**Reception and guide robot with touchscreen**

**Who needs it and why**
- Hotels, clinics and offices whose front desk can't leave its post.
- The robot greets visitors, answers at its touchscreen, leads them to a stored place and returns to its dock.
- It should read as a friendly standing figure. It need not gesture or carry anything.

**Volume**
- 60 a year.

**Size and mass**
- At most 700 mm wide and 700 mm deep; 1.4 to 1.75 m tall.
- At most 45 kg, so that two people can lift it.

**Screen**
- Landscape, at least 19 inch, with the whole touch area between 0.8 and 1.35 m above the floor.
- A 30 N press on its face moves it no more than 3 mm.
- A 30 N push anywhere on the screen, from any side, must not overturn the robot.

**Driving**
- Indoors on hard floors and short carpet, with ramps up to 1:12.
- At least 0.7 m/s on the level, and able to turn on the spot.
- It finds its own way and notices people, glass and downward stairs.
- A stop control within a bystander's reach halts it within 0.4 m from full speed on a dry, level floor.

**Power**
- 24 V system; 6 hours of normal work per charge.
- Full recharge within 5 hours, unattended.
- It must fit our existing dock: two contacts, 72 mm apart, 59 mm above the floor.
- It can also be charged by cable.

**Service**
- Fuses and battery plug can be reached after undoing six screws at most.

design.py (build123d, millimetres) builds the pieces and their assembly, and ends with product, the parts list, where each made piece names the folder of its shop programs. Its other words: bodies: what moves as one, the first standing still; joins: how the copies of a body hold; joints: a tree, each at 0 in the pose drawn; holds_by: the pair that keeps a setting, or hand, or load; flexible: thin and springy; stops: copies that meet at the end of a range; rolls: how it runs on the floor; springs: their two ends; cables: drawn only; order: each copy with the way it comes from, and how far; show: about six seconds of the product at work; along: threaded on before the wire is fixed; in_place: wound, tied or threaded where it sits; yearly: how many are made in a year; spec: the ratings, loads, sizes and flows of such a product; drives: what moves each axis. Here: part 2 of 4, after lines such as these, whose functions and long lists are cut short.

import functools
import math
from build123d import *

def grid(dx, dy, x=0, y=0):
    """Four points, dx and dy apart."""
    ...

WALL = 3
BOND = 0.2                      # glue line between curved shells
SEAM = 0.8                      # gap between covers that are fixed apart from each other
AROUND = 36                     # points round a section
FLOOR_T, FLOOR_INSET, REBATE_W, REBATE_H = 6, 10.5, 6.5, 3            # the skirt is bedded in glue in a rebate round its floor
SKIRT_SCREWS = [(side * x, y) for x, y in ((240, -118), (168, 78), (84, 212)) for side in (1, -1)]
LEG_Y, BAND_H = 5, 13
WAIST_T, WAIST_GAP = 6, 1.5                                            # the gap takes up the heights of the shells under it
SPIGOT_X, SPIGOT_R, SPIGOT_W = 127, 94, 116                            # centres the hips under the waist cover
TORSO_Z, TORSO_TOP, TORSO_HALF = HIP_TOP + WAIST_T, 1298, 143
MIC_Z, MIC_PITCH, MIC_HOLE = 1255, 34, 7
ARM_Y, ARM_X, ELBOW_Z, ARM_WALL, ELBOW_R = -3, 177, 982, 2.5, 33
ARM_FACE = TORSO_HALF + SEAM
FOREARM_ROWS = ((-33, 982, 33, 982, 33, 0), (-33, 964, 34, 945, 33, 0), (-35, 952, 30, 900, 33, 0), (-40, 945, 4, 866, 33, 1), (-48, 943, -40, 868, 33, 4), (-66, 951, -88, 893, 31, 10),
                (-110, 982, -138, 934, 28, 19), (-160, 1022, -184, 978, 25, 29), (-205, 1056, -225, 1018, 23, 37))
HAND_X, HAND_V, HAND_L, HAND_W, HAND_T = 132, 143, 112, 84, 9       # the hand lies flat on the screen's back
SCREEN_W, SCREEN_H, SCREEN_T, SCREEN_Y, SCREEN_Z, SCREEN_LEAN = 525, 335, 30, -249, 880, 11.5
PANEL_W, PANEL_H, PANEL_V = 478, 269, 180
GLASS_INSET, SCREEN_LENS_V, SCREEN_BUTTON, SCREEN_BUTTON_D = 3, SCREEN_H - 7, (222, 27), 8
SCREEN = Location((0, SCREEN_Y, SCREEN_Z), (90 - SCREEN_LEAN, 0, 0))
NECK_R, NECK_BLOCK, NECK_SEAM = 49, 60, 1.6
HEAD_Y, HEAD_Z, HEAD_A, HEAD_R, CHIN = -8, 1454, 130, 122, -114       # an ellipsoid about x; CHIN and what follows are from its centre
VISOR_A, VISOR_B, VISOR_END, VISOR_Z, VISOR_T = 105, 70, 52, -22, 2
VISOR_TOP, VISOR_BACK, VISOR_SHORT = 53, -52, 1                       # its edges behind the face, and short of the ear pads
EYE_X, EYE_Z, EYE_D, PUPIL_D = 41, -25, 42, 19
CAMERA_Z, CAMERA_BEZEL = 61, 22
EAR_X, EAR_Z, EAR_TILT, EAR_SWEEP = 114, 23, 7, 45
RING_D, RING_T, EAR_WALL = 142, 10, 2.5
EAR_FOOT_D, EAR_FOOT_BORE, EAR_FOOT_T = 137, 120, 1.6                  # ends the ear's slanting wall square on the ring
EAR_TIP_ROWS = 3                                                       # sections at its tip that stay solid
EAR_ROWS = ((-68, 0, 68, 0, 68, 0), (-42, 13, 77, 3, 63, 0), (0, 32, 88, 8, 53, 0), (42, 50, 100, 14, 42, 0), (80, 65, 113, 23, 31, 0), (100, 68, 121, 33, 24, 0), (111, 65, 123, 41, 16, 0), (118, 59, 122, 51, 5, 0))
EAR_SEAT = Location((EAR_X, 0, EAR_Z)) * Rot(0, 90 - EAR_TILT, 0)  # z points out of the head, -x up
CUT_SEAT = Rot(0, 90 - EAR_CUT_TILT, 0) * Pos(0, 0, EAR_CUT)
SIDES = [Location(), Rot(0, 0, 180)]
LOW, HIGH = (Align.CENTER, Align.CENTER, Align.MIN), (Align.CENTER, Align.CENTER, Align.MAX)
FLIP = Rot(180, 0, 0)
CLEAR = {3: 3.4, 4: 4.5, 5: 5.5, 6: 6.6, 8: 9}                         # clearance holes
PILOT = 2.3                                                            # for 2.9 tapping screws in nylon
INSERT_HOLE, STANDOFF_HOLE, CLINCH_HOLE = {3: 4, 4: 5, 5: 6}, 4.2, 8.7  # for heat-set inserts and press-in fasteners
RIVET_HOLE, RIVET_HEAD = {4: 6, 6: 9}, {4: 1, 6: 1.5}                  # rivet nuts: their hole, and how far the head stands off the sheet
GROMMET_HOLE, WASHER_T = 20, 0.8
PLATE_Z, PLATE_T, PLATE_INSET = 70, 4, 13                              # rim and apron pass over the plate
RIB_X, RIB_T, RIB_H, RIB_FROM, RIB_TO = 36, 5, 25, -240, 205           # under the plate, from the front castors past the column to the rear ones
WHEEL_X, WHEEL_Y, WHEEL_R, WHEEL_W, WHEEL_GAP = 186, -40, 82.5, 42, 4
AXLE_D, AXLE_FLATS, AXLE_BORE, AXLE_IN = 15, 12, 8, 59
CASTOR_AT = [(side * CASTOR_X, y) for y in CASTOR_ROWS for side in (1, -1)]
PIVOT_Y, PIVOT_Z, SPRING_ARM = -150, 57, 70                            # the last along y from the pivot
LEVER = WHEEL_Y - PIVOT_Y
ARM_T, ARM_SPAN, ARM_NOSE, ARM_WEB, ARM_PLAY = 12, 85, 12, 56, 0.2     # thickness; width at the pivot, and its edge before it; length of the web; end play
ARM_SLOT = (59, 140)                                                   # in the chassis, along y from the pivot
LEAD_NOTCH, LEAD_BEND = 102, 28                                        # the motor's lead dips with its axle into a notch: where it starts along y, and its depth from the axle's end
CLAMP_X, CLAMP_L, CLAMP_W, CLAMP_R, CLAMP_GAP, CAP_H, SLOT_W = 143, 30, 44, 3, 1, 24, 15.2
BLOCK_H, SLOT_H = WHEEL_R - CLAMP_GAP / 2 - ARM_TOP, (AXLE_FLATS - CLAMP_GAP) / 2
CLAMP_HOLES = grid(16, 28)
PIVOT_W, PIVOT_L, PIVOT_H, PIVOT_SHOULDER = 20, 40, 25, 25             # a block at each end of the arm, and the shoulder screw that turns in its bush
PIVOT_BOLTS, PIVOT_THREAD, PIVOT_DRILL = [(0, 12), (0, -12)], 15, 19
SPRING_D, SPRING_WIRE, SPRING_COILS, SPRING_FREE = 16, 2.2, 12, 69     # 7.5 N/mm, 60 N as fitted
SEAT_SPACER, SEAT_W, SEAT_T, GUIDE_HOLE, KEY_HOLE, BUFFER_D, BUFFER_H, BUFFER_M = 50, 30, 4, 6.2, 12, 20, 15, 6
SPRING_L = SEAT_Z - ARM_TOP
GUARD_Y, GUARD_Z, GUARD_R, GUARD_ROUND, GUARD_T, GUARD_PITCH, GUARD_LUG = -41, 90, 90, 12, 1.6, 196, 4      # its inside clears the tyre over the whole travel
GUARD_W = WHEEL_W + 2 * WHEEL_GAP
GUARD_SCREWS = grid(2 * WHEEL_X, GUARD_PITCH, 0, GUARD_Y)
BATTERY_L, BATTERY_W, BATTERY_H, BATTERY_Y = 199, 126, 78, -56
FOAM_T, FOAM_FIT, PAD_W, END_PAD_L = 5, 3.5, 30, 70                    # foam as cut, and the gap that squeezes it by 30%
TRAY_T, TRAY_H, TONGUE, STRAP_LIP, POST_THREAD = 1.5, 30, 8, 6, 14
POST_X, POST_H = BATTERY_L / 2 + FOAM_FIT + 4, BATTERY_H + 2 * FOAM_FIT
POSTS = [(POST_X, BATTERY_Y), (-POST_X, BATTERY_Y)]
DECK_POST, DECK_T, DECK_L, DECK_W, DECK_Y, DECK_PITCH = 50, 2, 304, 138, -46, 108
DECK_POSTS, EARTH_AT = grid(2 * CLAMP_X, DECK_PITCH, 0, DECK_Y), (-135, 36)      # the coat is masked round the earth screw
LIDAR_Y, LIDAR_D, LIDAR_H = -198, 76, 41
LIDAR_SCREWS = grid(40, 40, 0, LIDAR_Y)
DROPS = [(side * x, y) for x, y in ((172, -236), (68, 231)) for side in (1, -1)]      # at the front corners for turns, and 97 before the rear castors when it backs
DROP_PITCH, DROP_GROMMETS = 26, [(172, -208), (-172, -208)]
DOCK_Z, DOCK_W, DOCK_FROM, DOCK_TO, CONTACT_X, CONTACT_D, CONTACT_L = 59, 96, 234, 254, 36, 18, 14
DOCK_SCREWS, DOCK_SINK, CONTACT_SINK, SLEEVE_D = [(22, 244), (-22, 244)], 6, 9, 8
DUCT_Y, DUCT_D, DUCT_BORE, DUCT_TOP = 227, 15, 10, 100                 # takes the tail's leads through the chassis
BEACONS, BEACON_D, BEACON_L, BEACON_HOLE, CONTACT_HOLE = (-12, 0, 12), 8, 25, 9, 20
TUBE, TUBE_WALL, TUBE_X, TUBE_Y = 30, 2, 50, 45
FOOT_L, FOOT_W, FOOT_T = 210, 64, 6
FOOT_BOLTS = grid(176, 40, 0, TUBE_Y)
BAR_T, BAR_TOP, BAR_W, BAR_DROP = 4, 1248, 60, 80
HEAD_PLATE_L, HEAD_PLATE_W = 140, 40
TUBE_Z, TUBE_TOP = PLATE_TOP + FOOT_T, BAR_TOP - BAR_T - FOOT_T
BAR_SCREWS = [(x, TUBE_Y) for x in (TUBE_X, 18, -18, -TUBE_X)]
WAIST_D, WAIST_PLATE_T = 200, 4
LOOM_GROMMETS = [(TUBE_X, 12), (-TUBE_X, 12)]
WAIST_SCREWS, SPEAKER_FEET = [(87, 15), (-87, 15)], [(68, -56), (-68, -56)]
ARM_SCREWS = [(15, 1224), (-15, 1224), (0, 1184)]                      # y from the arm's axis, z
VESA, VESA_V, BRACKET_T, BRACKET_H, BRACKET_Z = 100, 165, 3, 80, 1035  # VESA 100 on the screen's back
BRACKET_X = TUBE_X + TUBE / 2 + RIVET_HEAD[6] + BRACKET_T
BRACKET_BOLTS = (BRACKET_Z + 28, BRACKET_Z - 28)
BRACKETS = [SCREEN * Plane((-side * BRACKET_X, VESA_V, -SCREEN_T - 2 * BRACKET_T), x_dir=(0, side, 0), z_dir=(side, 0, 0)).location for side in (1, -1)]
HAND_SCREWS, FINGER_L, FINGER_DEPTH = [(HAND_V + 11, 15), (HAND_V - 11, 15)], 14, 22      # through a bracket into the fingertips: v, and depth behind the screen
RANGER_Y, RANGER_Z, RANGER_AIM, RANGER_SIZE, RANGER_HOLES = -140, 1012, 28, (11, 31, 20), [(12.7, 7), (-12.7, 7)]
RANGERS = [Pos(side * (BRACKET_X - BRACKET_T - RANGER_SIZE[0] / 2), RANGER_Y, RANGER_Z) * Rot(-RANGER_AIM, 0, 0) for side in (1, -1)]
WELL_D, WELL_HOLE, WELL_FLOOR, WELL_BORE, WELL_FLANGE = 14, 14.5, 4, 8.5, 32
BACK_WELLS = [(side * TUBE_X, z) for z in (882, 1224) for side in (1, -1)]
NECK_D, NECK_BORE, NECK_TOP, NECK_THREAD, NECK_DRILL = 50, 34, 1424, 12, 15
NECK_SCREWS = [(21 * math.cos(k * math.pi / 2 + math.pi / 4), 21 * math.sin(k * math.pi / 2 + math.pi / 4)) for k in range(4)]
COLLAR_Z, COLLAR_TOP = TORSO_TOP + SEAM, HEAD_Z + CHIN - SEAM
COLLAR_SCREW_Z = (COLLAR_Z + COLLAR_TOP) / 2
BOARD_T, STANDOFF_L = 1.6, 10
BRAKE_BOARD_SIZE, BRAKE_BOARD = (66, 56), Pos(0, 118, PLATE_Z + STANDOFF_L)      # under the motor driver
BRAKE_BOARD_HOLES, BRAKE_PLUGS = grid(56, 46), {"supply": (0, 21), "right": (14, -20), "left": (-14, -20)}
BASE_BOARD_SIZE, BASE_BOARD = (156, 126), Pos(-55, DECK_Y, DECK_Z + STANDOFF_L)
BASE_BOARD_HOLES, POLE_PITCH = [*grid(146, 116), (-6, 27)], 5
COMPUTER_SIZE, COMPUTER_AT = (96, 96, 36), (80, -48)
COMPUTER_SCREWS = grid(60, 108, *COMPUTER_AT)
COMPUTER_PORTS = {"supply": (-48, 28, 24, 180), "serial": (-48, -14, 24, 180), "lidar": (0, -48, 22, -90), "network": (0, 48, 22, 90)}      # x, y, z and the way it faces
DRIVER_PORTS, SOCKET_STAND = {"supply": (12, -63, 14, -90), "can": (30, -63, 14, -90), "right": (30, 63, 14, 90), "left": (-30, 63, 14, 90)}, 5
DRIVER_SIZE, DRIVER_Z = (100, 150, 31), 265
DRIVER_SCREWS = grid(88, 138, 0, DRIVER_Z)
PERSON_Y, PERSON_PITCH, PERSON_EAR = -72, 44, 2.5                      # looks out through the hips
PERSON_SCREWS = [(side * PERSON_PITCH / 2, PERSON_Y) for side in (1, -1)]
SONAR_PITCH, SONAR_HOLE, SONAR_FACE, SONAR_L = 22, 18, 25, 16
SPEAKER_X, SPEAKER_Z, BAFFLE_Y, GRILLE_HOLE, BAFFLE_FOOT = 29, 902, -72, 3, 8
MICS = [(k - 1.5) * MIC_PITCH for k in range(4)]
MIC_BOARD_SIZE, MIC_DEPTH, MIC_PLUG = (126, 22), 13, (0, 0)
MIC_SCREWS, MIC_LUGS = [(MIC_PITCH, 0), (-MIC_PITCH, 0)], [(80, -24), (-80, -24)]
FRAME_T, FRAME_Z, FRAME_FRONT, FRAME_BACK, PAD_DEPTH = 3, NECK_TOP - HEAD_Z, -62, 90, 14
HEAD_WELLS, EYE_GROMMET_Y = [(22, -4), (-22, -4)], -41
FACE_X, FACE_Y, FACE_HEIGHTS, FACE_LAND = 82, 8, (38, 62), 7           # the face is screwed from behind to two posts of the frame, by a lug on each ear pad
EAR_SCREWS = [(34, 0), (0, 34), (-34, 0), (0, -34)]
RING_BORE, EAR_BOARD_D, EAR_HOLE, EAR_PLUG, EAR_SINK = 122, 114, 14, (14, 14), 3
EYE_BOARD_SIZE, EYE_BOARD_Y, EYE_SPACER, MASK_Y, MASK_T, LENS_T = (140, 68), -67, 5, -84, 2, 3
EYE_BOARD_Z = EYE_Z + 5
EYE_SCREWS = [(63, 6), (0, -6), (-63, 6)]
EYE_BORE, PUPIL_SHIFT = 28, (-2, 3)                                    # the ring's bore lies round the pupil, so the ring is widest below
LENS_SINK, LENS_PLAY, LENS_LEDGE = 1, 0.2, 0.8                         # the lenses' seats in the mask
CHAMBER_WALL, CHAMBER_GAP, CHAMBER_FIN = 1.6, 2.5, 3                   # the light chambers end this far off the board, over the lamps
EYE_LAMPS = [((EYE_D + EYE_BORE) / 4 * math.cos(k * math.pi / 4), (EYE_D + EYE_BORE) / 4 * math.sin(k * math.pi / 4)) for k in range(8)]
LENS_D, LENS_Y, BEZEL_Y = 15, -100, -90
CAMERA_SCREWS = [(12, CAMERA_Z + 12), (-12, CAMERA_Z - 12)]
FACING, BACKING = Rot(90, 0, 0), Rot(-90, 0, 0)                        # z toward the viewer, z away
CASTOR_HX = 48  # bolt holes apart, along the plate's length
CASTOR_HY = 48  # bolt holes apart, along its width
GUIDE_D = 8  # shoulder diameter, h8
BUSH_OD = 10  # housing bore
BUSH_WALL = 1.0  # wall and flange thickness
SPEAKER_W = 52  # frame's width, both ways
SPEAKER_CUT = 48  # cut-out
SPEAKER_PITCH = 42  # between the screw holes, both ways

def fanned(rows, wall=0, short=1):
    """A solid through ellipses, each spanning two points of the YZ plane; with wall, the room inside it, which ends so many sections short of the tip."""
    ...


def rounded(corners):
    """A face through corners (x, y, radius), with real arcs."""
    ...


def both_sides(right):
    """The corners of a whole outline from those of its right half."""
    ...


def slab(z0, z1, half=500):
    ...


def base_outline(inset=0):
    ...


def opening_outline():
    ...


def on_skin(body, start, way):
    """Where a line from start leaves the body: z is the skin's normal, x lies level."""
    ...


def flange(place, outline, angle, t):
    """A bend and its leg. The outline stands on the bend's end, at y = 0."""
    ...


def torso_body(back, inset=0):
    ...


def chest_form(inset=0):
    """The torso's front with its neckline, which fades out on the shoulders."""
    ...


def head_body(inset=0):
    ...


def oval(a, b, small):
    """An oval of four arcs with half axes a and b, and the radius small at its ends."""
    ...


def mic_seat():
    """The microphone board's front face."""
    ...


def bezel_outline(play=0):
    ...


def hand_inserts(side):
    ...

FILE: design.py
@functools.cache
def make_right_forearm():
    back = Plane(SCREEN * Pos(0, 0, -SCREEN_T))
    outer, room = ((Pos(ARM_X, ARM_Y) * fanned(FOREARM_ROWS, wall)).split(back.offset(-depth), keep=Keep.BOTTOM) for wall, depth in ((0, 1), (ARM_WALL, HAND_T + 1)))
    with BuildPart() as hand:
        with BuildSketch(back):
            with Locations((HAND_X, HAND_V)):
                RectangleRounded(HAND_L, HAND_W, 32)
        extrude(amount=-HAND_T)
        fillet(hand.faces().sort_by(Axis(back.origin, back.z_dir))[0].edges(), 4)
        with Locations(*[back.location * Pos(HAND_X - HAND_L / 2, HAND_V + k * 22, -HAND_T) for k in (-1, 0, 1)]):      # between the fingers
            Box(56, 2, 8, mode=Mode.SUBTRACT)
        with BuildSketch(back * Plane.YZ.offset(BRACKET_X).location):      # the fingertips, with M4 inserts, bear on the screen's bracket
            with Locations((HAND_V, -1)):
                RectangleRounded(38, FINGER_DEPTH, 4, align=(Align.CENTER, Align.MAX))
        extrude(amount=FINGER_L)
        with Locations(*hand_inserts(1)):
            Cylinder(INSERT_HOLE[4] / 2, FINGER_L - 4, align=HIGH, mode=Mode.SUBTRACT)
    with BuildPart() as arm:
        add(outer)
        add(room, mode=Mode.SUBTRACT)
        add(hand.part)
        with Locations((ARM_X, ARM_Y, ELBOW_Z)):      # spigot into the upper arm
            Cylinder(ELBOW_R - ARM_WALL + 1, 4, align=HIGH)
            Cylinder(ELBOW_R - ARM_WALL - 1, 12, align=LOW)
            chamfer(arm.edges().filter_by(GeomType.CIRCLE).sort_by_distance((ARM_X, ARM_Y, ELBOW_Z + 40))[0], 1)
            Cylinder(ELBOW_R - 2 * ARM_WALL - 1, 26, mode=Mode.SUBTRACT)
    return arm.part


def make_left_forearm():
    return mirror(make_right_forearm(), Plane.YZ)


def make_neck_collar():
    """A knuckle of a middle block between two cheeks, on a foot that closes the torso."""
    height = COLLAR_TOP - COLLAR_Z
    with BuildPart() as collar:
        with BuildSketch(Plane.XZ):
            with BuildLine():
                Polyline((NECK_R - 3, 0), (0, 0), (0, height), (NECK_R - 3, height))
                ThreePointArc((NECK_R - 3, height), (NECK_R, height / 2), (NECK_R - 3, 0))
            make_face()
        revolve(axis=Axis.Z)
        Box(NECK_BLOCK + 2 * NECK_SEAM, 3 * NECK_R, height, align=LOW, mode=Mode.SUBTRACT)
        Cylinder(NECK_R - 6, height, align=LOW)
        with BuildSketch(Plane.YZ):
            with BuildLine():
                for side in (1, -1):
                    ThreePointArc((side * (NECK_R - 5), 0), (side * (NECK_R - 3), height / 2), (side * (NECK_R - 5), height))
                    Line((5 - NECK_R, height * (side > 0)), (NECK_R - 5, height * (side > 0)))
            make_face()
        extrude(amount=NECK_BLOCK / 2, both=True)
        for z, half, depth, y in ((0, 62, 54, -HEAD_Y - 1), (1, 62, 54, -HEAD_Y - 1), (5, NECK_R - 7, NECK_R - 8, 0)):
            with BuildSketch(Plane.XY.offset(z)):
                with Locations((0, y)):
                    Ellipse(half, depth)
        loft(ruled=True)
        Cylinder(NECK_D / 2 + 0.3, height, align=LOW, mode=Mode.SUBTRACT)
        with Locations(Pos(0, NECK_D / 2 + 5, height / 2) * BACKING):      # screw from behind
            Cylinder(CLEAR[4] / 2, 12, mode=Mode.SUBTRACT)
            Cylinder(WELL_BORE / 2, NECK_R, align=LOW, mode=Mode.SUBTRACT)
    return collar.part


def ear_screws():
    return [(Rot(0, 0, EAR_SWEEP) * Pos(x, y)).position for x, y in EAR_SCREWS]


def make_ear():
    """Swept along +y from a flat foot. Its bosses reach down through the light ring to the lamp board."""
    reach = RING_T - BOARD_T
    with BuildPart() as ear:
        add(fanned(EAR_ROWS))
        add(fanned(EAR_ROWS, EAR_WALL, EAR_TIP_ROWS), mode=Mode.SUBTRACT)
        with BuildSketch():
            Circle(EAR_FOOT_D / 2)
            Circle(EAR_FOOT_BORE / 2, mode=Mode.SUBTRACT)
        extrude(amount=EAR_FOOT_T)
        for spot in ear_screws():
            top = on_skin(fanned(EAR_ROWS, EAR_WALL / 3), spot, (0, 0, 1)).position.Z
            add(Solid.make_cylinder(4, top + 8, Plane(spot)) & fanned(EAR_ROWS, EAR_WALL / 3))
            with Locations(spot):
                Cylinder(4, reach, align=HIGH)
                with Locations((0, 0, -reach)):
                    Cylinder(PILOT / 2, 12, align=LOW, mode=Mode.SUBTRACT)
    return ear.part


def make_ear_pad():
    """A flared wedge between the head's flat and the light ring, with a lug in to the head frame."""
    foot, head = EAR_SEAT.inverse() * CUT_SEAT * Pos(3, 0), EAR_SEAT.inverse()
    low, high = FACE_HEIGHTS
    with BuildPart() as pad:
        with BuildSketch(Plane(foot)):
            Circle(RING_D / 2 - 5)
        with BuildSketch():
            Circle(RING_D / 2 - 1)
        loft()
        Cylinder(44, PAD_DEPTH, align=HIGH)
        with BuildSketch():      # centres the ring
            Circle(RING_BORE / 2 - 0.3)
            Circle(EAR_BOARD_D / 2 + 1, mode=Mode.SUBTRACT)
        extrude(amount=2)
        with Locations((0, 0, -WALL)):
            Cylinder(27, PAD_DEPTH, align=HIGH, mode=Mode.SUBTRACT)
        with Locations(head * Pos(FACE_X - FACE_LAND, 0, (low + high) / 2)):
            Box(27, 2 * FACE_Y, high - low + 2 * FACE_LAND, align=(Align.MIN, Align.CENTER, Align.CENTER))
        with Locations(*[head * Pos(FACE_X, 0, z) * BACKING for z in FACE_HEIGHTS]):      # through, so that the pad fits either side
            Cylinder(INSERT_HOLE[4] / 2, 2 * FACE_Y, mode=Mode.SUBTRACT)
        Cylinder(EAR_HOLE / 2, PAD_DEPTH, align=HIGH, mode=Mode.SUBTRACT)
        with Locations(*EAR_SCREWS):
            Cylinder(CLEAR[3] / 2, PAD_DEPTH, align=HIGH, mode=Mode.SUBTRACT)
            with Locations((0, 0, EAR_SINK - PAD_DEPTH)):
                Cylinder(3.5, 2 * PAD_DEPTH, align=HIGH, mode=Mode.SUBTRACT)
        with Locations(EAR_PLUG):      # room for the plug's legs
            Cylinder(5, PAD_DEPTH, align=HIGH, mode=Mode.SUBTRACT)
    return pad.part


def pupils():
    return [(side * (EYE_X + PUPIL_SHIFT[0]), EYE_Z + PUPIL_SHIFT[1]) for side in (1, -1)]


def mask_blank(skin):
    """A cone from the back of the head through the mask's oval edge on the skin, so that its rim stands nearly square to the dished wall.."""
    edge = (Plane.XZ * Pos(0, VISOR_Z) * oval(VISOR_A - 1, VISOR_B + 2, VISOR_END)).outer_wire()      # the ear pads pass its ends
    apex, rays = Vector(0, HEAD_R, 0), []
    for k in range(2 * AROUND):
        spot = on_skin(skin, edge @ (k / (2 * AROUND)), (0, -1, 0)).position
        rays.append(Vector(spot.X, max(spot.Y, MASK_Y), spot.Z) - apex)
    return Solid.make_loft([Wire([Edge.make_spline([apex + ray * ((y - apex.Y) / ray.Y) for ray in rays], periodic=True)]) for y in (MASK_Y, 0)], ruled=True)


def make_eye_mask():
    """A black dish close behind the visor, which hides the frame. Behind each eye ring lies an open, unpainted chamber, as deep as its eight lamps are apart, so that their light runs together.
    The pupil's tube hangs in it on four fins, low down between the lamps, where they cast no shadow."""
    inset = WALL + BOND + VISOR_T + 1
    face = Plane.XZ.offset(-MASK_Y)
    room = head_body(inset + MASK_T).split(face.offset(-MASK_T), keep=Keep.BOTTOM)
    eyes, depth = [(side * EYE_X, EYE_Z) for side in (1, -1)], EYE_BOARD_Y - BOARD_T - CHAMBER_GAP - MASK_Y
    chamber, tube = EYE_D / 2 - LENS_LEDGE, PUPIL_D / 2 - LENS_LEDGE
    blank = mask_blank(head_body(inset))
    with BuildPart() as mask:
        add(blank)
        add(head_body(inset), mode=Mode.INTERSECT)
        add(room, mode=Mode.SUBTRACT)
        with Locations(*[Pos(x, EYE_BOARD_Y - BOARD_T, z) * FACING for x, z in EYE_SCREWS]):
            Cylinder(3.5, EYE_BOARD_Y - BOARD_T - MASK_Y - 1, align=LOW)
            Cylinder(PILOT / 2, 12, align=LOW, mode=Mode.SUBTRACT)
        with Locations(*[face * Pos(*eye) for eye in eyes]):      # chambers
            Cylinder(chamber + CHAMBER_WALL, depth, align=HIGH)
            Cylinder(chamber, depth, align=HIGH, mode=Mode.SUBTRACT)
            Cylinder(EYE_D / 2 + LENS_PLAY, LENS_SINK, align=HIGH, mode=Mode.SUBTRACT)
            with Locations((0, 0, -depth)), PolarLocations(0, 2, 180 / len(EYE_LAMPS), 180):
                Box(2 * chamber + CHAMBER_WALL, CHAMBER_WALL, CHAMBER_FIN, align=LOW)
        with Locations(*[face * Pos(*pupil) for pupil in pupils()]):
            Cylinder(EYE_BORE / 2 - LENS_PLAY, MASK_T, align=HIGH)
            Cylinder(tube + CHAMBER_WALL, depth, align=HIGH)
            Cylinder(tube, depth, align=HIGH, mode=Mode.SUBTRACT)
            Cylinder(PUPIL_D / 2 + LENS_PLAY, LENS_SINK, align=HIGH, mode=Mode.SUBTRACT)
    return mask.part


def make_camera_bezel():
    """A square frame round a sunk ring; its lower edge laps over the visor's."""
    lap, seat = head_body(WALL) & slab(0, VISOR_TOP + 0.5), Pos(0, BEZEL_Y, CAMERA_Z) * FACING
    ring = seat * Solid.make_cylinder(CAMERA_BEZEL / 2 - 1, 40) - head_body(1.5)
    with BuildPart() as bezel:
        extrude(Plane.XZ.offset(-BEZEL_Y) * bezel_outline(), 40, (0, -1, 0))
        add(head_body(0.5), mode=Mode.INTERSECT)
        add([lap, ring], mode=Mode.SUBTRACT)
        with Locations(seat):
            Cylinder(LENS_D / 2 + 1, 40, align=LOW, mode=Mode.SUBTRACT)
    return bezel.part


def make_mic_block():
    """Bonded behind the chest: four sound ducts, and two lugs on the shoulder bar.."""
    seat, room, lug = mic_seat(), chest_form(WALL + BOND), 8
    with BuildPart() as block:
        with Locations(seat * Pos(0, 0, FOAM_FIT)):
            Box(2 * MIC_LUGS[0][0] + 14, MIC_BOARD_SIZE[1], MIC_DEPTH, align=LOW)
        with Locations(*[(x, y + 8, BAR_TOP) for x, y in MIC_LUGS]):
            Box(14, 70, lug, align=(Align.CENTER, Align.MAX, Align.MIN))
        add(room, mode=Mode.INTERSECT)
        with Locations(*[seat * Pos(x, 0) for x in MICS]):
            Cylinder(MIC_HOLE / 2, 2 * MIC_DEPTH, align=LOW, mode=Mode.SUBTRACT)
        with Locations(*[seat * Pos(x, y) for x, y in MIC_SCREWS]):
            Cylinder(3.5, FOAM_FIT, align=LOW)
            Cylinder(PILOT / 2, 9, align=LOW, mode=Mode.SUBTRACT)
        with Locations(*[(x, y, BAR_TOP) for x, y in MIC_LUGS]):
            Cylinder(INSERT_HOLE[4] / 2, lug, align=LOW, mode=Mode.SUBTRACT)
    return block.part


def speakers():
    return [Pos(side * SPEAKER_X, BAFFLE_Y + 2.7, SPEAKER_Z) * FACING for side in (1, -1)]


def make_speaker_baffle():
    """Bonded inside the belly and screwed from under the waist: it holds the torso's front and both loudspeakers.."""
    with BuildPart() as baffle:
        with Locations((0, BAFFLE_Y, TORSO_Z)):
            Box(2 * SPEAKER_X + SPEAKER_W + 6, 40, SPEAKER_Z - TORSO_Z + SPEAKER_W / 2 + 2, align=(Align.CENTER, Align.MAX, Align.MIN))
        with Locations(*[(x * 0.94, y + 8, TORSO_Z) for x, y in SPEAKER_FEET]):
            Box(26, 40, BAFFLE_FOOT, align=(Align.CENTER, Align.MAX, Align.MIN))
        add(torso_body(0, WALL + BOND), mode=Mode.INTERSECT)
        with Locations((0, BAFFLE_Y, TORSO_Z + 11)):
            Box(2 * SPEAKER_X + 30, 18, 10, mode=Mode.SUBTRACT)
        with Locations(*speakers()):
            Cylinder(SPEAKER_CUT / 2 - 1, 40, align=LOW, mode=Mode.SUBTRACT)
            with Locations(*[(x, y, 0.8) for x, y in grid(SPEAKER_PITCH, SPEAKER_PITCH)]):
                Cylinder(3, 3, align=LOW)
                Cylinder(PILOT / 2, 9.5, align=LOW, mode=Mode.SUBTRACT)
        with Locations(*[(x, y, TORSO_Z) for x, y in SPEAKER_FEET]):
            Cylinder(INSERT_HOLE[4] / 2, BAFFLE_FOOT, align=LOW, mode=Mode.SUBTRACT)
    return baffle.part


def make_dock_block():
    """Insulates the charging contacts, aims the docking receivers and guards their leads.."""
    half, duct = PLATE_Z - DOCK_Z, DUCT_Y - (DOCK_FROM + DOCK_TO) / 2
    with BuildPart() as block:
        Box(DOCK_W, DOCK_TO - DOCK_FROM, 2 * half)
        fillet(block.edges().filter_by(Axis.Z), 2)
        with Locations((0, duct, half - 4)):
            Box(DUCT_D, DUCT_D, 4, align=(Align.CENTER, Align.MIN, Align.MIN))
            Cylinder(DUCT_D / 2, DUCT_TOP - PLATE_Z + 4, align=LOW)
            Cylinder(DUCT_BORE / 2, DUCT_TOP, align=LOW, mode=Mode.SUBTRACT)
            Box(3, DUCT_D, DUCT_TOP, align=(Align.CENTER, Align.MAX, Align.MIN), mode=Mode.SUBTRACT)      # the leads are laid in here
        with BuildSketch(Plane.XZ):
            with GridLocations(2 * CONTACT_X, 0, 2, 1):
                Circle(SLEEVE_D / 2 + 0.3)
            with Locations(*[(x, 0) for x in BEACONS]):
                Circle(BEACON_D / 2 + 0.1)
        extrude(amount=DOCK_W, both=True, mode=Mode.SUBTRACT)
        with Locations(*[Pos(x, 0, -half) * FLIP for x, y in DOCK_SCREWS]):
            CounterBoreHole(CLEAR[4] / 2, 4, DOCK_SINK)
    return block.part


# ======== Flat and bent pieces: each has its blank, which the laser cuts

def drop_screws():
    return [(x + side * DROP_PITCH / 2, y) for x, y in DROPS for side in (1, -1)]


def board_posts(board, holes):
    return [(board.position.X + x, board.position.Y + y) for x, y in holes]


def chassis_taps():
    return {4: DOCK_SCREWS + GUARD_SCREWS, 3: drop_screws()}


def chassis_holes():
    return [(CLEAR[3], LIDAR_SCREWS), (STANDOFF_HOLE, board_posts(BRAKE_BOARD, BRAKE_BOARD_HOLES)), (CLEAR[4], [EARTH_AT]),
            (CLINCH_HOLE, [p for x, y in CASTOR_AT for p in grid(CASTOR_HX, CASTOR_HY, x, y)])]


def arm_ends():
    """On the pivot's axis, z pointing out of the arm: the right arm's outer and inner end, then the left one's."""
    outer = CLAMP_X + CLAMP_L / 2
    return [Pos(side * x, PIVOT_Y, PIVOT_Z) * Rot(0, 90 * side * way, 0) for side in (1, -1) for x, way in ((outer, 1), (outer - ARM_SPAN, -1))]


def pivot_blocks():
    return [((end * Pos(0, 0, ARM_PLAY + BUSH_WALL + PIVOT_W / 2)).position.X, PIVOT_Y) for end in arm_ends()]


def pivot_bolts():
    return [(x + dx, y + dy) for x, y in pivot_blocks() for dx, dy in PIVOT_BOLTS]


def arm_slot_outline(side):
    """Passes the spring and the axle clamp, and runs on inward under the bend of the motor's lead."""
    inner, notch, (front, back) = CLAMP_X - CLAMP_L / 2 - WHEEL_GAP, WHEEL_X - AXLE_IN - LEAD_BEND, ARM_SLOT
    corners = [(WHEEL_X, front), (WHEEL_X, back), (notch, back), (notch, LEAD_NOTCH), (inner, LEAD_NOTCH), (inner, front)]
    return rounded([(side * x, PIVOT_Y + y, WHEEL_GAP) for x, y in corners])


def chassis_blank():
    with BuildSketch() as blank:
        add(base_outline(PLATE_INSET))
        with Locations((WHEEL_X, GUARD_Y), (-WHEEL_X, GUARD_Y)):
            RectangleRounded(GUARD_W, 2 * (GUARD_R - GUARD_T), GUARD_ROUND, mode=Mode.SUBTRACT)
        add([arm_slot_outline(side) for side in (1, -1)], mode=Mode.SUBTRACT)
        with Locations((0, DUCT_Y - DUCT_D / 2)):      # long enough to pass the plugs
            SlotCenterToCenter(DUCT_D, DUCT_D + 1, rotation=90, mode=Mode.SUBTRACT)
        for d, places in ((CLEAR[6], pivot_bolts()), (CLEAR[8], FOOT_BOLTS), (CLEAR[5], SKIRT_SCREWS + POSTS + DECK_POSTS), (GROMMET_HOLE, DROP_GROMMETS)):
            with Locations(*places):
                Circle(d / 2, mode=Mode.SUBTRACT)
    return blank.face()


def plate(blank, t, holes=(), flanges=()):
    """A blank of thickness t with its flanges bent up, then drilled: holes are (diameter, places), threads at their major diameter."""
    with BuildPart() as sheet:
        extrude(blank, t, (0, 0, 1))
        for place, outline, angle in flanges:
            add(flange(place, outline, angle, t))
        for d, places in holes:
            with Locations(*places):
                Cylinder(d / 2, t, align=LOW, mode=Mode.SUBTRACT)
    return sheet.part


def make_chassis_plate():
    return plate(chassis_blank(), PLATE_T, [*chassis_taps().items(), *chassis_holes()])


def floor_blank():
    with BuildSketch() as blank:
        add(base_outline(FLOOR_INSET))
        add(opening_outline(), mode=Mode.SUBTRACT)
    return blank.face()


def make_skirt_floor():
    """The lidar slot's ceiling, with holes for M5 inserts."""
    with BuildPart() as floor:
        add(plate(floor_blank(), FLOOR_T, [(INSERT_HOLE[5], SKIRT_SCREWS)]))
        with BuildSketch(Plane.XY.offset(FLOOR_T)):
            add(base_outline())
            add(base_outline(FLOOR_INSET + REBATE_W), mode=Mode.SUBTRACT)
        extrude(amount=-REBATE_H, mode=Mode.SUBTRACT)
    return floor.part


def wheel_arm_blank():
    """A wishbone, its pivot along x; turned over, it fits the other side."""
    half, end = CLAMP_L / 2, LEVER + CLAMP_W / 2
    with BuildSketch() as blank:
        add(rounded([(half, -ARM_NOSE, CLAMP_R), (half, end, CLAMP_R), (-half, end, CLAMP_R), (-half, ARM_WEB, 12), (half - ARM_SPAN, ARM_NOSE, CLAMP_R), (half - ARM_SPAN, -ARM_NOSE, CLAMP_R)]))
        with Locations((0, SPRING_ARM)):
            SlotOverall(GUIDE_D + 3.5, GUIDE_D + 1.4, rotation=90, mode=Mode.SUBTRACT)
        with Locations((0, DECK_POSTS[1][1] - PIVOT_Y)):      # for the screw of a deck post
            Circle(KEY_HOLE / 2, mode=Mode.SUBTRACT)
    return blank.face()


def arm_taps():
    return [(x, LEVER + y) for x, y in CLAMP_HOLES]


def arm_bores():
    """For the pivot's shoulder screws, z pointing into the arm."""
    return [Pos(-CLAMP_X, -PIVOT_Y, ARM_T / 2 - PIVOT_Z) * end * FLIP for end in arm_ends()[:2]]


def make_wheel_arm():
    with BuildPart() as arm:
        add(plate(wheel_arm_blank(), ARM_T, [(6, arm_taps())]))
        with Locations(*arm_bores()):
            Cylinder(3, PIVOT_THREAD, align=LOW, mode=Mode.SUBTRACT)
            Cylinder(2.5, PIVOT_DRILL, align=LOW, mode=Mode.SUBTRACT)
    return arm.part


def spring_seat_blank():
    """A bridge over the axle clamp; the origin lies over the pivot."""
    with BuildSketch() as blank:
        with Locations((0, DECK_Y - PIVOT_Y)):
            RectangleRounded(SEAT_W, DECK_PITCH + 16, 6)
            with GridLocations(0, DECK_PITCH, 1, 2):
                Circle(CLEAR[5] / 2, mode=Mode.SUBTRACT)
    return blank.face()


def make_spring_seat():
    return plate(spring_seat_blank(), SEAT_T, [(GUIDE_HOLE, [(0, SPRING_ARM)]), (BUFFER_M, [(0, LEVER)])])


def tray_blank():
    """Its narrow tongues keep clear of the motors' leads."""
    web, length = BATTERY_W + 2 * FOAM_FIT - 2 * TRAY_T, BATTERY_L - 20
    with BuildSketch() as blank:
        add(rounded(both_sides([(length / 2, -web / 2, 0), (length / 2, -TONGUE, 6), (POST_X + TONGUE, -TONGUE, 6), (POST_X + TONGUE, TONGUE, 6), (length / 2, TONGUE, 6), (length / 2, web / 2, 0)])))
        with GridLocations(2 * POST_X, 0, 2, 1):
            Circle(CLEAR[5] / 2, mode=Mode.SUBTRACT)
    side = rounded(both_sides([(length / 2, 0, 0), (length / 2, TRAY_H, 4)]))
    return blank.face(), [(turn * Pos(0, web / 2), side, 90) for turn in SIDES]


def make_battery_tray():
    blank, sides = tray_blank()
    return plate(blank, TRAY_T, flanges=sides)


def strap_blank():
    """A channel, stiff enough to squeeze its pad all along."""
    half = POST_X + 9
    with BuildSketch() as blank:
        Rectangle(2 * half, PAD_W)
        with GridLocations(2 * POST_X, 0, 2, 1):
            Circle(CLEAR[5] / 2, mode=Mode.SUBTRACT)
    lip = rounded(both_sides([(half, 0, 0), (half, STRAP_LIP, 3)]))
    return blank.face(), [(turn * Pos(0, PAD_W / 2), lip, 90) for turn in SIDES]


def make_battery_strap():
    blank, lips = strap_blank()
    return plate(blank, TRAY_T, flanges=lips)


def pad_blank(length=BATTERY_L - 24):
    with BuildSketch() as blank:
        RectangleRounded(length, PAD_W, 4)
    return blank.face()


def make_battery_pad():
    """Drawn as cut, so it reaches into what squeezes it."""
    return plate(pad_blank(), FOAM_T)


def make_battery_end_pad():
    return plate(pad_blank(END_PAD_L), FOAM_T)


def deck_blank():
    with BuildSketch() as blank:
        with Locations((0, DECK_Y)):
            RectangleRounded(DECK_L, DECK_W, 8)
        with Locations(*DECK_POSTS):
            Circle(CLEAR[5] / 2, mode=Mode.SUBTRACT)
        with Locations((BASE_BOARD.position.X, DECK_Y - 16)), GridLocations(18, 0, 6, 1):      # air for the board
            SlotOverall(64, 8, rotation=90, mode=Mode.SUBTRACT)
    return blank.face()


def deck_holes():
    return [(RIVET_HOLE[4], COMPUTER_SCREWS), (STANDOFF_HOLE, board_posts(BASE_BOARD, BASE_BOARD_HOLES))]


def make_deck():
    return plate(deck_blank(), DECK_T, deck_holes())


def foot_blank():
    with BuildSketch() as blank:
        with Locations((0, TUBE_Y)):
            RectangleRounded(FOOT_L, FOOT_W, 8)
        with Locations(*FOOT_BOLTS):
            Circle(CLEAR[8] / 2, mode=Mode.SUBTRACT)
    return blank.face()


def make_column_foot():
    return plate(foot_blank(), FOOT_T)

def waist_blank():
    with BuildSketch() as blank:
        with Locations((0, LEG_Y)):
            Circle(WAIST_D / 2)
        with Locations((TUBE_X, TUBE_Y), (-TUBE_X, TUBE_Y)):
            RectangleRounded(TUBE + 0.4, TUBE + 0.4, 2 * TUBE_WALL, mode=Mode.SUBTRACT)
        for d, places in ((GROMMET_HOLE, LOOM_GROMMETS), (CLEAR[4], SPEAKER_FEET)):
            with Locations(*places):
                Circle(d / 2, mode=Mode.SUBTRACT)
        for y, size in ((-32, (108, 46)), (48, (48, 86))):      # warm air rises here
            with Locations((0, y)):
                RectangleRounded(*size, 18, mode=Mode.SUBTRACT)
    return blank.face()


def waist_taps():
    return {4: WAIST_SCREWS, 3: PERSON_SCREWS}


def make_waist_plate():
    return plate(waist_blank(), WAIST_PLATE_T, waist_taps().items())


def column_top_blank():
    with BuildSketch() as blank:
        with Locations((0, TUBE_Y)):
            RectangleRounded(HEAD_PLATE_L, HEAD_PLATE_W, 5)
    return blank.face()


def make_column_top():
    return plate(column_top_blank(), FOOT_T, [(6, BAR_SCREWS)])


def waist_cover_blank():
    """Its opening passes the column's top."""
    half, depth = 135, 112
    with BuildSketch() as blank:
        add(Pos(0, LEG_Y) * oval(half, depth, 100))
        with Locations((0, TUBE_Y + HEAD_PLATE_W / 2 + 3)):
            RectangleRounded(HEAD_PLATE_L + 8, 108, 6, align=(Align.CENTER, Align.MAX), mode=Mode.SUBTRACT)
        with Locations(*WAIST_SCREWS, *SPEAKER_FEET):
            Circle(CLEAR[4] / 2, mode=Mode.SUBTRACT)
    return blank.face()


def make_waist_cover():
    return plate(waist_cover_blank(), WAIST_T)


def spigot_blank():
    """Bonded under the waist cover, beside the waist plate.."""
    with BuildSketch() as blank:
        with Locations((SPIGOT_X - SPIGOT_R, 0)):
            Circle(SPIGOT_R)
        with Locations((WAIST_D / 2 + 1.5, 0)):
            Rectangle(SPIGOT_R, SPIGOT_W, align=(Align.MIN, Align.CENTER), mode=Mode.INTERSECT)
    return blank.face()


def make_waist_spigot():
    return plate(spigot_blank(), WAIST_T)


def bar_blank():
    """Lies upside down in the robot, its flanges against the upper arms."""
    half, rear = ARM_FACE - 2 * BAR_T, TUBE_Y + HEAD_PLATE_W / 2
    front, back = ARM_Y - BAR_W / 2, ARM_Y + BAR_W / 2
    with BuildSketch() as blank:
        add(rounded(both_sides([(30, front - 8, 10), (50, front, 10), (half, front, 0), (half, back, 0), (100, back, 10), (HEAD_PLATE_L / 2, rear, 8)])))
        with Locations((0, HEAD_Y)):
            Circle(GROMMET_HOLE / 2, mode=Mode.SUBTRACT)
            with Locations(*NECK_SCREWS):
                Circle(CLEAR[4] / 2, mode=Mode.SUBTRACT)
        for d, places in ((CLEAR[6], BAR_SCREWS), (CLEAR[4], MIC_LUGS)):
            with Locations(*places):
                Circle(d / 2, mode=Mode.SUBTRACT)
    with BuildSketch() as leg:
        add(rounded(both_sides([(BAR_W / 2, 0, 0), (BAR_W / 2, 30, 20), (14, BAR_DROP - 2 * BAR_T, 10)])))
        with Locations(*[(y, BAR_TOP - 2 * BAR_T - z) for y, z in ARM_SCREWS]):
            Circle(CLEAR[5] / 2, mode=Mode.SUBTRACT)
    return blank.face(), [(Pos(side * half, ARM_Y) * Rot(0, 0, -90 * side), leg.face(), 90) for side in (1, -1)]


def make_shoulder_bar():
    blank, legs = bar_blank()
    return plate(blank, BAR_T, flanges=legs)


def bracket_blank(side=1):
    """x runs up the screen and y out of it; the flange takes two holes of the VESA 100 pattern."""
    def local(y, z, radius=0):
        spot = (BRACKETS[0].inverse() * Pos(-BRACKET_X, y, z)).position
        return spot.X, spot.Y, radius

    high, low, rear, half = BRACKET_Z + BRACKET_H / 2, BRACKET_Z - BRACKET_H / 2, TUBE_Y + TUBE / 2, VESA / 2 + 11
    with BuildSketch() as blank:
        add(rounded([(half, 0, 0), (half, -10, 6), local(-135, high, 20), local(rear, high, 6), local(rear, low, 6), local(-135, low, 20), (-half, -10, 6), (-half, 0, 0)]))
        with Locations(*[local(TUBE_Y, z)[:2] for z in BRACKET_BOLTS]):
            Circle(CLEAR[6] / 2, mode=Mode.SUBTRACT)
        with Locations(*[local(y, BRACKET_Z)[:2] for y in (-8, -66)]):
            Circle(22, mode=Mode.SUBTRACT)
        with Locations(*[(v - VESA_V, 2 * BRACKET_T - depth) for v, depth in HAND_SCREWS]):
            Circle(CLEAR[4] / 2, mode=Mode.SUBTRACT)
    with BuildSketch() as leg:
        add(rounded(both_sides([(half, 0, 0), (half, 22, 5)])))
        with Locations((0, BRACKET_X - VESA / 2 - 2 * BRACKET_T)), GridLocations(VESA, 0, 2, 1):
            Circle(CLEAR[4] / 2, mode=Mode.SUBTRACT)
    return blank.face() if side > 0 else blank.face().mirror(Plane.YZ), [(Location(), leg.face(), 90)]


def bracket_taps(side=1):
    """For the range finder."""
    spots = [(BRACKETS[0].inverse() * RANGERS[1] * Pos(0, y, z)).position for y, z in RANGER_HOLES]
    return [(3, [(side * spot.X, spot.Y) for spot in spots])]


def make_left_bracket():
    blank, legs = bracket_blank()
    return plate(blank, BRACKET_T, bracket_taps(), legs)


def make_right_bracket():
    return mirror(make_left_bracket(), Plane.YZ)


def frame_blank():
    """The front leg takes eyes and camera, two posts the face with the ears, the rear leg the back of the head."""
    t, wide, tail, inner, outer = FRAME_T, 70, 34, 48, FACE_X + FACE_LAND + 1
    front, middle, back, up = FRAME_FRONT + 2 * t, FACE_Y - t, FRAME_BACK - 2 * t, FRAME_Z + 2 * t
    with BuildSketch() as blank:
        add(rounded(both_sides([(wide, front, 0), (wide, -44, 4), (outer, -20, 10), (outer, middle, 0), (inner, middle, 0), (inner, -3, 4), (tail, -3, 4), (tail, back, 0)])))
        Circle(GROMMET_HOLE / 2, mode=Mode.SUBTRACT)
        with Locations(*NECK_SCREWS):
            Circle(CLEAR[4] / 2, mode=Mode.SUBTRACT)
        with Locations((0, EYE_GROMMET_Y)):      # leads to the eye board
            Circle(GROMMET_HOLE / 2, mode=Mode.SUBTRACT)
    with BuildSketch() as face:
        add(rounded(both_sides([(wide, 0, 0), (wide, 14 - up, 5), (22, 30 - up, 10), (22, CAMERA_Z + 20 - up, 6)])))
        with Locations(*[(-x, z - up) for x, z in EYE_SCREWS + CAMERA_SCREWS]):
            Circle(CLEAR[3] / 2, mode=Mode.SUBTRACT)
        with Locations((0, CAMERA_Z - up)):
            Circle(GROMMET_HOLE / 2, mode=Mode.SUBTRACT)
    with BuildSketch() as post:
        top = FACE_HEIGHTS[1] + FACE_LAND - up
        add(rounded([(inner, 0, 0), (outer, 0, 0), (outer, top, 6), (2 * FACE_X - outer, top, 6), (inner, 14, 10)]))
        with Locations(*[(FACE_X, z - up) for z in FACE_HEIGHTS]):
            Circle(CLEAR[4] / 2, mode=Mode.SUBTRACT)
        with Locations((EYE_SCREWS[0][0], EYE_SCREWS[0][1] - up)):      # passes the driver for an eye screw
            Circle(4.5, mode=Mode.SUBTRACT)
    rear = rounded(both_sides([(tail, 0, 0), (tail, HEAD_WELLS[0][1] + 10 - up, 6)]))
    return blank.face(), [(Pos(0, back), rear, 90), (Pos(0, front) * SIDES[1], face.face(), 90), *((Pos(0, middle), leg, 90) for leg in (post.face(), post.face().mirror(Plane.YZ)))]


def make_head_frame():
    blank, legs = frame_blank()
    return plate(blank, FRAME_T, [(RIVET_HOLE[4], [Pos(x, FRAME_BACK, z - FRAME_Z) * FACING for x, z in HEAD_WELLS])], legs)


def ring_blank(d, bore=0):
    with BuildSketch() as blank:
        Circle(d / 2)
        if bore:
            Circle(bore / 2, mode=Mode.SUBTRACT)
    return blank.face()


def make_ear_ring():
    return plate(ring_blank(RING_D, RING_BORE), RING_T)


def eye_ring_blank():
    """Turned over, it fits the other eye."""
    with BuildSketch() as blank:
        Circle(EYE_D / 2)
        with Locations(PUPIL_SHIFT):
            Circle(EYE_BORE / 2, mode=Mode.SUBTRACT)
    return blank.face()


def make_eye_ring():
    return plate(eye_ring_blank(), LENS_T)


def make_pupil():
    return plate(ring_blank(PUPIL_D), LENS_T)


def gasket_blank():
    with BuildSketch() as blank:
        RectangleRounded(MIC_BOARD_SIZE[0], MIC_BOARD_SIZE[1] - 2, 3)
        with Locations(*[(x, 0) for x in MICS], *MIC_SCREWS):
            Circle(4, mode=Mode.SUBTRACT)
    return blank.face()


def make_mic_gasket():
    return plate(gasket_blank(), FOAM_T)


# ======== Sawn, milled and turned pieces

def tube_holes():
    """For rivet nuts: x from the tube's middle and z, in its rear wall. Both tubes are drilled alike, so either fits either side."""
    shift = TUBE_X - DRIVER_SCREWS[0][0]
    return [(0, z) for x, z in BACK_WELLS[::2]] + [(side * shift, z) for x, z in DRIVER_SCREWS[:2] for side in (1, -1)]


def make_column_tube():
    with BuildPart() as tube:
        with BuildSketch():
            RectangleRounded(TUBE, TUBE, 2 * TUBE_WALL)
            RectangleRounded(TUBE - 2 * TUBE_WALL, TUBE - 2 * TUBE_WALL, TUBE_WALL, mode=Mode.SUBTRACT)
        extrude(amount=TUBE_TOP - TUBE_Z)
        with Locations(*[Pos(0, 0, z - TUBE_Z) * Rot(0, 90, 0) for z in BRACKET_BOLTS]):
            Cylinder(RIVET_HOLE[6] / 2, TUBE, mode=Mode.SUBTRACT)
        with Locations(*[Pos(x, 0, z - TUBE_Z) * BACKING for x, z in tube_holes()]):
            Cylinder(RIVET_HOLE[4] / 2, TUBE, align=LOW, mode=Mode.SUBTRACT)
    return tube.part


def make_rib():
    """Flat bar on edge with mitred ends; its top is at z = 0."""
    with BuildPart() as rib:
        with BuildSketch(Plane.YZ):
            Polygon((RIB_FROM, 0), (RIB_FROM + RIB_H, -RIB_H), (RIB_TO - RIB_H, -RIB_H), (RIB_TO, 0), align=None)
        extrude(amount=RIB_T / 2, both=True)
    return rib.part


def make_pivot_block():
    """Hangs under the chassis, whose face is at z = 0."""
    with BuildPart() as block:
        Box(PIVOT_W, PIVOT_L, PIVOT_H, align=HIGH)
        with Locations(*PIVOT_BOLTS):
            Cylinder(3, PIVOT_THREAD, align=HIGH, mode=Mode.SUBTRACT)
            Cylinder(2.5, PIVOT_DRILL, align=HIGH, mode=Mode.SUBTRACT)
        with Locations(Pos(0, 0, PIVOT_Z - PLATE_Z) * Rot(0, 90, 0)):
            Cylinder(BUSH_OD / 2, PIVOT_W, mode=Mode.SUBTRACT)
        chamfer(block.edges().filter_by(GeomType.CIRCLE).sort_by(SortBy.RADIUS)[-2:], 0.5)
    return block.part


def clamp_half(height):
    """The slot grips the axle's flats; the two halves stay CLAMP_GAP apart."""
    with BuildPart() as half:
        Box(CLAMP_L, CLAMP_W, height, align=LOW)
        fillet(half.edges().filter_by(Axis.Z), CLAMP_R)
        with Locations((0, 0, height)):
            Box(CLAMP_L, SLOT_W, SLOT_H, align=HIGH, mode=Mode.SUBTRACT)
        with Locations(*CLAMP_HOLES):
            Cylinder(CLEAR[6] / 2, height, align=LOW, mode=Mode.SUBTRACT)
    return half.part


def make_axle_block():
    return clamp_half(BLOCK_H)


def make_axle_cap():
    return clamp_half(CAP_H)


def make_neck_tube():
    length = NECK_TOP - BAR_TOP
    with BuildPart() as tube:
        Cylinder(NECK_D / 2, length, align=LOW)
        chamfer(tube.edges().filter_by(GeomType.CIRCLE), 0.5)
        Cylinder(NECK_BORE / 2, length, align=LOW, mode=Mode.SUBTRACT)
        with Locations(Location(), Pos(0, 0, length) * FLIP), Locations(*NECK_SCREWS):
            Cylinder(2, NECK_THREAD, align=LOW, mode=Mode.SUBTRACT)
            Cylinder(1.65, NECK_DRILL, align=LOW, mode=Mode.SUBTRACT)
        with Locations(Pos(0, 0, COLLAR_SCREW_Z - BAR_TOP) * BACKING):
            Cylinder(2, NECK_D, align=LOW, mode=Mode.SUBTRACT)
    return tube.part


def make_contact():
    with BuildPart() as contact:
        Cylinder(CONTACT_D / 2, CONTACT_L, align=LOW)
        chamfer(contact.edges().group_by(Axis.Z)[-1], 1)
        with Locations((0, 0, CONTACT_L)):
            CounterSinkHole(CLEAR[4] / 2, CONTACT_SINK / 2, counter_sink_angle=90)
    return contact.part


def make_spring():
    """The room that its coils take as fitted; the coiler winds the wire."""
    return plate(ring_blank(SPRING_D, SPRING_D - 2 * SPRING_WIRE), SPRING_L)


# ======== Circuit boards, bare

def board_blank(size, holes):
    with BuildSketch() as blank:
        RectangleRounded(*size, 3)
        with Locations(*holes):
            Circle(1.6, mode=Mode.SUBTRACT)
    return blank.face()


def eye_board_holes():
    return [(x, z - EYE_BOARD_Z) for x, z in EYE_SCREWS]


def make_base_board():
    return plate(board_blank(BASE_BOARD_SIZE, BASE_BOARD_HOLES), BOARD_T)


def make_brake_board():
    return plate(board_blank(BRAKE_BOARD_SIZE, BRAKE_BOARD_HOLES), BOARD_T)


def make_mic_board():
    return plate(board_blank(MIC_BOARD_SIZE, MIC_SCREWS), BOARD_T)


def make_eye_board():
    return plate(board_blank(EYE_BOARD_SIZE, eye_board_holes()), BOARD_T)


def make_ear_board():
    return plate(ring_blank(EAR_BOARD_D, EAR_HOLE), BOARD_T, [(3.2, EAR_SCREWS)])


# ======== Bought units, modelled to their outside sizes

def turned(*profile):
    """A solid of revolution about z through (radius, z) corners."""
    with BuildPart() as part:
        with BuildSketch(Plane.XZ):
            Polygon(*profile, align=None)
        revolve(axis=Axis.Z)
    return part.part


def sleeve(bore, d, z0, z1):
    return turned((bore / 2, z0), (d / 2, z0), (d / 2, z1), (bore / 2, z1))


# Hub servo motor, 6.5 inch, on two 6002 bearings
HUB_R, HUB_HALF, HUB_BEARING, HUB_BORE, STATOR_R = 61, 20, (15, 32, 9), 56, 51.5


def make_hub_axle():
    with BuildPart() as axle:
        add(turned((AXLE_BORE / 2, -AXLE_IN), (AXLE_D / 2 - 0.5, -AXLE_IN), (AXLE_D / 2, 0.5 - AXLE_IN), (AXLE_D / 2, -11), (9, -11), (9, 7), (AXLE_D / 2, 7), (AXLE_D / 2, 16), (0, 16), (0, 0), (AXLE_BORE / 2, 0)))
        with Locations(*[(0, side * (AXLE_FLATS / 2 + 2), -AXLE_IN) for side in (1, -1)]):
            Box(AXLE_D, 4, CLAMP_L + 2, align=LOW, mode=Mode.SUBTRACT)
    return axle.part


def make_hub_stator():
    with BuildPart() as stator:
        add(turned((9, -6), (14, -6), (14, -2), (33, -2), (33, -10), (STATOR_R, -10), (STATOR_R, 10), (33, 10), (33, 2), (14, 2), (14, 6), (9, 6)))
        with PolarLocations(STATOR_R - 6, 27):      # winding slots
            Box(13, 4.5, 20, mode=Mode.SUBTRACT)
    return stator.part


def make_hub_encoder():
    return sleeve(18, 48, -10, -6)


def make_hub_shell():
    with BuildPart() as shell:
        add(turned((HUB_BORE, -HUB_HALF + 4), (HUB_R, -HUB_HALF + 4), (HUB_R, HUB_HALF - 1), (HUB_R - 5, HUB_HALF - 1), (HUB_R - 8, 17), (24, 17), (20, HUB_HALF), (0, HUB_HALF), (0, 17), (14, 17), (14, 16), (16, 16), (16, 7), (20, 7), (20, 14), (HUB_BORE, 14)))
    return shell.part


def make_hub_cover():
    return turned((16, -HUB_HALF), (HUB_R, -HUB_HALF), (HUB_R, 4 - HUB_HALF), (HUB_BORE, 4 - HUB_HALF), (HUB_BORE, -14), (20, -14), (20, -11), (16, -11))


def make_hub_magnets():
    return sleeve(2 * STATOR_R + 1, 2 * HUB_BORE, -10, 10)


def make_hub_inner_ring():
    return sleeve(HUB_BEARING[0], 23.4, 0, HUB_BEARING[2])


def make_hub_outer_ring():
    return sleeve(23.5, HUB_BEARING[1], 0, HUB_BEARING[2])


def make_hub_tyre():
    with BuildPart() as tyre:
        add(sleeve(2 * HUB_R, 2 * WHEEL_R, -WHEEL_W / 2, WHEEL_W / 2))
        fillet(tyre.edges().filter_by(GeomType.CIRCLE).sort_by(SortBy.RADIUS)[-2:], 9)
        for z in (-7, 5):      # tread grooves
            add(sleeve(2 * WHEEL_R - 4, 2 * WHEEL_R + 2, z, z + 2), mode=Mode.SUBTRACT)
    return tyre.part


def tapped(places, d, depth):
    """Blind holes of a bought unit, along each place's z."""
    return [place * Solid.make_cylinder(d / 2, depth) for place in places]


def screen_taps():
    return [Pos(u, v, -SCREEN_T) for u, v in grid(VESA, VESA, 0, VESA_V)]


def make_screen_case():
    with BuildPart() as case:
        with BuildSketch():
            with Locations((0, SCREEN_H / 2)):
                RectangleRounded(SCREEN_W, SCREEN_H, 7)
        extrude(amount=-16)
        chamfer(case.edges().group_by(Axis.Z)[-1], 1.5)
        for inset, depth in ((8, 16), (36, SCREEN_T)):      # the back
            with BuildSketch(Plane.XY.offset(-depth)):
                with Locations((0, SCREEN_H / 2)):
                    RectangleRounded(SCREEN_W - 2 * inset, SCREEN_H - 2 * inset, 12)
        loft()
        with Locations((0, PANEL_V)):
            Box(PANEL_W + 2, PANEL_H + 2, 3, align=HIGH, mode=Mode.SUBTRACT)
        with Locations((0, SCREEN_LENS_V)):
            Cylinder(2.5, 3, align=HIGH, mode=Mode.SUBTRACT)
        with BuildSketch():      # the seams round the front glass and the button
            with Locations((0, SCREEN_H / 2)):
                for inset, mode in ((GLASS_INSET, Mode.ADD), (GLASS_INSET + SEAM, Mode.SUBTRACT)):
                    RectangleRounded(SCREEN_W - 2 * inset, SCREEN_H - 2 * inset, 7 - inset, mode=mode)
            with Locations(SCREEN_BUTTON):
                Circle(SCREEN_BUTTON_D / 2 + SEAM)
                Circle(SCREEN_BUTTON_D / 2, mode=Mode.SUBTRACT)
        extrude(amount=-1, mode=Mode.SUBTRACT)
        with Locations((0, VESA_V, -SCREEN_T)):      # socket bay and vents
            Box(60, 24, 6, align=LOW, mode=Mode.SUBTRACT)
        with Locations((0, SCREEN_H - 62, -SCREEN_T)), GridLocations(14, 0, 25, 1):
            Box(4, 24, 2, align=LOW, mode=Mode.SUBTRACT)
        add(tapped(screen_taps(), 4, 9), mode=Mode.SUBTRACT)
    return case.part


def make_screen_panel():
    return Solid.make_box(PANEL_W, PANEL_H, 2.5, Plane((-PANEL_W / 2, PANEL_V - PANEL_H / 2, -3)))


def make_screen_lens():
    return Solid.make_cylinder(2.5, 2.5, Plane((0, SCREEN_LENS_V, -3)))


def make_battery():
    with BuildPart() as pack:
        Box(BATTERY_L, BATTERY_W, BATTERY_H, align=LOW)
        fillet(pack.edges(), 4)
    return pack.part


def lidar_taps():
    return [Pos(x, y - LIDAR_Y) for x, y in LIDAR_SCREWS]


def make_lidar():
    r = LIDAR_D / 2
    with BuildPart() as lidar:
        add(turned((0, 0), (r - 2, 0), (r, 2), (r, 14), (r - 3, 15), (r - 3, 17), (r - 1.5, 17), (r - 4, LIDAR_H - 3), (r - 8, LIDAR_H), (0, LIDAR_H)))
        add(tapped(lidar_taps(), 3, 6), mode=Mode.SUBTRACT)
    return lidar.part


def finned_case(size, ears, holes, fins, sockets):
    """An electronics case on a 2 mm base plate, with cooling fins on top and keyed sockets in its sides."""
    with BuildPart() as case:
        with BuildSketch():
            RectangleRounded(*ears, 4)
            with Locations(*holes):
                Circle(CLEAR[4] / 2, mode=Mode.SUBTRACT)
        extrude(amount=2)
        Box(*size, align=LOW)
        with Locations((0, 0, size[2])), GridLocations(size[0] / fins, 0, fins - 1, 1):
            Box(size[0] / fins / 2, size[1], 6, align=HIGH, mode=Mode.SUBTRACT)
        with Locations(*[Pos(x, y, z) * Rot(0, 0, turn) for x, y, z, turn in sockets]):
            Box(SOCKET_STAND, 16, 10, align=(Align.MIN, Align.CENTER, Align.CENTER))
            with Locations((SOCKET_STAND / 2, 0, 5)):
                Box(SOCKET_STAND / 2, 4, 2)
    return case.part


def make_computer():
    return finned_case(COMPUTER_SIZE, (80, 120), [(x - COMPUTER_AT[0], y - COMPUTER_AT[1]) for x, y in COMPUTER_SCREWS], 10, COMPUTER_PORTS.values())


def make_driver():
    return finned_case((DRIVER_SIZE[0], DRIVER_SIZE[1] - 24, DRIVER_SIZE[2]), DRIVER_SIZE[:2], [(x, z - DRIVER_Z) for x, z in DRIVER_SCREWS], 10, DRIVER_PORTS.values())


def make_sonar():
    with BuildPart() as sonar:
        with BuildSketch():
            with GridLocations(SONAR_PITCH, 0, 2, 1):
                Circle(SONAR_FACE / 2)
        extrude(amount=2.5)
        with GridLocations(SONAR_PITCH, 0, 2, 1):
            Cylinder(SONAR_HOLE / 2 - 0.1, SONAR_L, align=HIGH)
            Cylinder(7.5, 12, mode=Mode.SUBTRACT)
    return sonar.part


def make_sonar_can():
    return sleeve(10, 15, -6, 2)


def make_drop_sensor():
    """Looks down; hangs under the chassis by two ears."""
    with BuildPart() as sensor:
        with BuildSketch():
            SlotCenterToCenter(DROP_PITCH, 9)
            with GridLocations(DROP_PITCH, 0, 2, 1):
                Circle(CLEAR[3] / 2, mode=Mode.SUBTRACT)
        extrude(amount=-2)
        Box(18, 13, 13, align=HIGH)
    return sensor.part


def make_ranger():
    """Looks along -z through two lenses, and is screwed on by either flank."""
    with BuildPart() as sensor:
        Box(*RANGER_SIZE)
        fillet(sensor.edges().filter_by(Axis.X), 1)
        with Locations(*[Pos(0, y, z) * Rot(0, 90, 0) for y, z in RANGER_HOLES]):
            Cylinder(1.6, RANGER_SIZE[0], mode=Mode.SUBTRACT)
        with Locations((0, 0, -RANGER_SIZE[2] / 2)), GridLocations(0, 10, 1, 2):
            Cylinder(3.5, 2, mode=Mode.SUBTRACT)
    return sensor.part


def make_person_sensor():
    """Hangs under the waist plate by two ears."""
    with BuildPart() as sensor:
        with BuildSketch():
            SlotCenterToCenter(PERSON_PITCH, 10)
            with GridLocations(PERSON_PITCH, 0, 2, 1):
                Circle(CLEAR[3] / 2, mode=Mode.SUBTRACT)
        extrude(amount=-PERSON_EAR)
        Box(34, 10, 28, align=HIGH)
    return sensor.part


def make_beacon():
    return turned((0, 0), (BEACON_D / 2, 0), (BEACON_D / 2, BEACON_L - 2), (BEACON_D / 2 - 1.5, BEACON_L), (0, BEACON_L))


def camera_taps():
    return [Pos(x, z - CAMERA_Z) for x, z in CAMERA_SCREWS]


def make_camera():
    """Board, lens holder and lens, on two tapped posts."""
    with BuildPart() as camera:
        with Locations((0, 0, 5)):
            Box(32, 32, 3, align=LOW)
            Box(18, 18, 12, align=LOW)
            Cylinder(LENS_D / 2, FRAME_FRONT - LENS_Y - 5, align=LOW)
        with Locations(*camera_taps()):
            Cylinder(3, 5, align=LOW)
        add(tapped(camera_taps(), 3, 6), mode=Mode.SUBTRACT)
    return camera.part


def make_main_switch():
    return turned((0, -34), (9, -34), (9, -20), (11, -20), (11, 0), (12.5, 0), (12.5, 1), (11.5, 2), (9, 2), (9, 1.5), (8.5, 1.5), (8.5, 3), (0, 3))


def make_buffer():
    """Rubber, its stud up; its tapered end passes between the heads of the clamp's screws."""
    return turned((0, -BUFFER_H), (BUFFER_D / 2 - 2, -BUFFER_H), (BUFFER_D / 2, -3), (BUFFER_D / 2, 0), (BUFFER_M / 2, 0), (BUFFER_M / 2, 6), (0, 6))


def hexagon(flats, height, bore):
    with BuildPart() as part:
        with BuildSketch():
            RegularPolygon(flats / 2, 6, major_radius=False, rotation=30)
            if bore:
                Circle(bore / 2, mode=Mode.SUBTRACT)
        extrude(amount=height)
    return part.part


def make_standoff(length):
    """Tapped M5 at both ends."""
    with BuildPart() as post:
        add(hexagon(8, length, 0))
        with Locations((0, 0, 0), (0, 0, length - POST_THREAD)):
            Cylinder(2.5, POST_THREAD, align=LOW, mode=Mode.SUBTRACT)
    return post.part


def make_lock_nut(d):
    flats, metal, height, top = {4: (7, 3.2, 5, 6.5), 6: (10, 5.2, 7, 9.4), 8: (13, 6.8, 9.2, 12.2)}[d]
    return hexagon(flats, metal, d) + turned((d / 2, metal), (top / 2, metal), (top * 0.43, height), (d / 2, height))


def make_clinch_nut():
    return turned((3, -0.9), (CLINCH_HOLE / 2, -0.9), (CLINCH_HOLE / 2, 0), (5.5, 0), (5.5, 4), (3, 4))


RIVET_NUTS = {4: (9, 4.7, 5.5, 10), 6: (13, 7.2, 7.5, 14)}      # head, neck's bore, and the depths at which the thread starts and ends
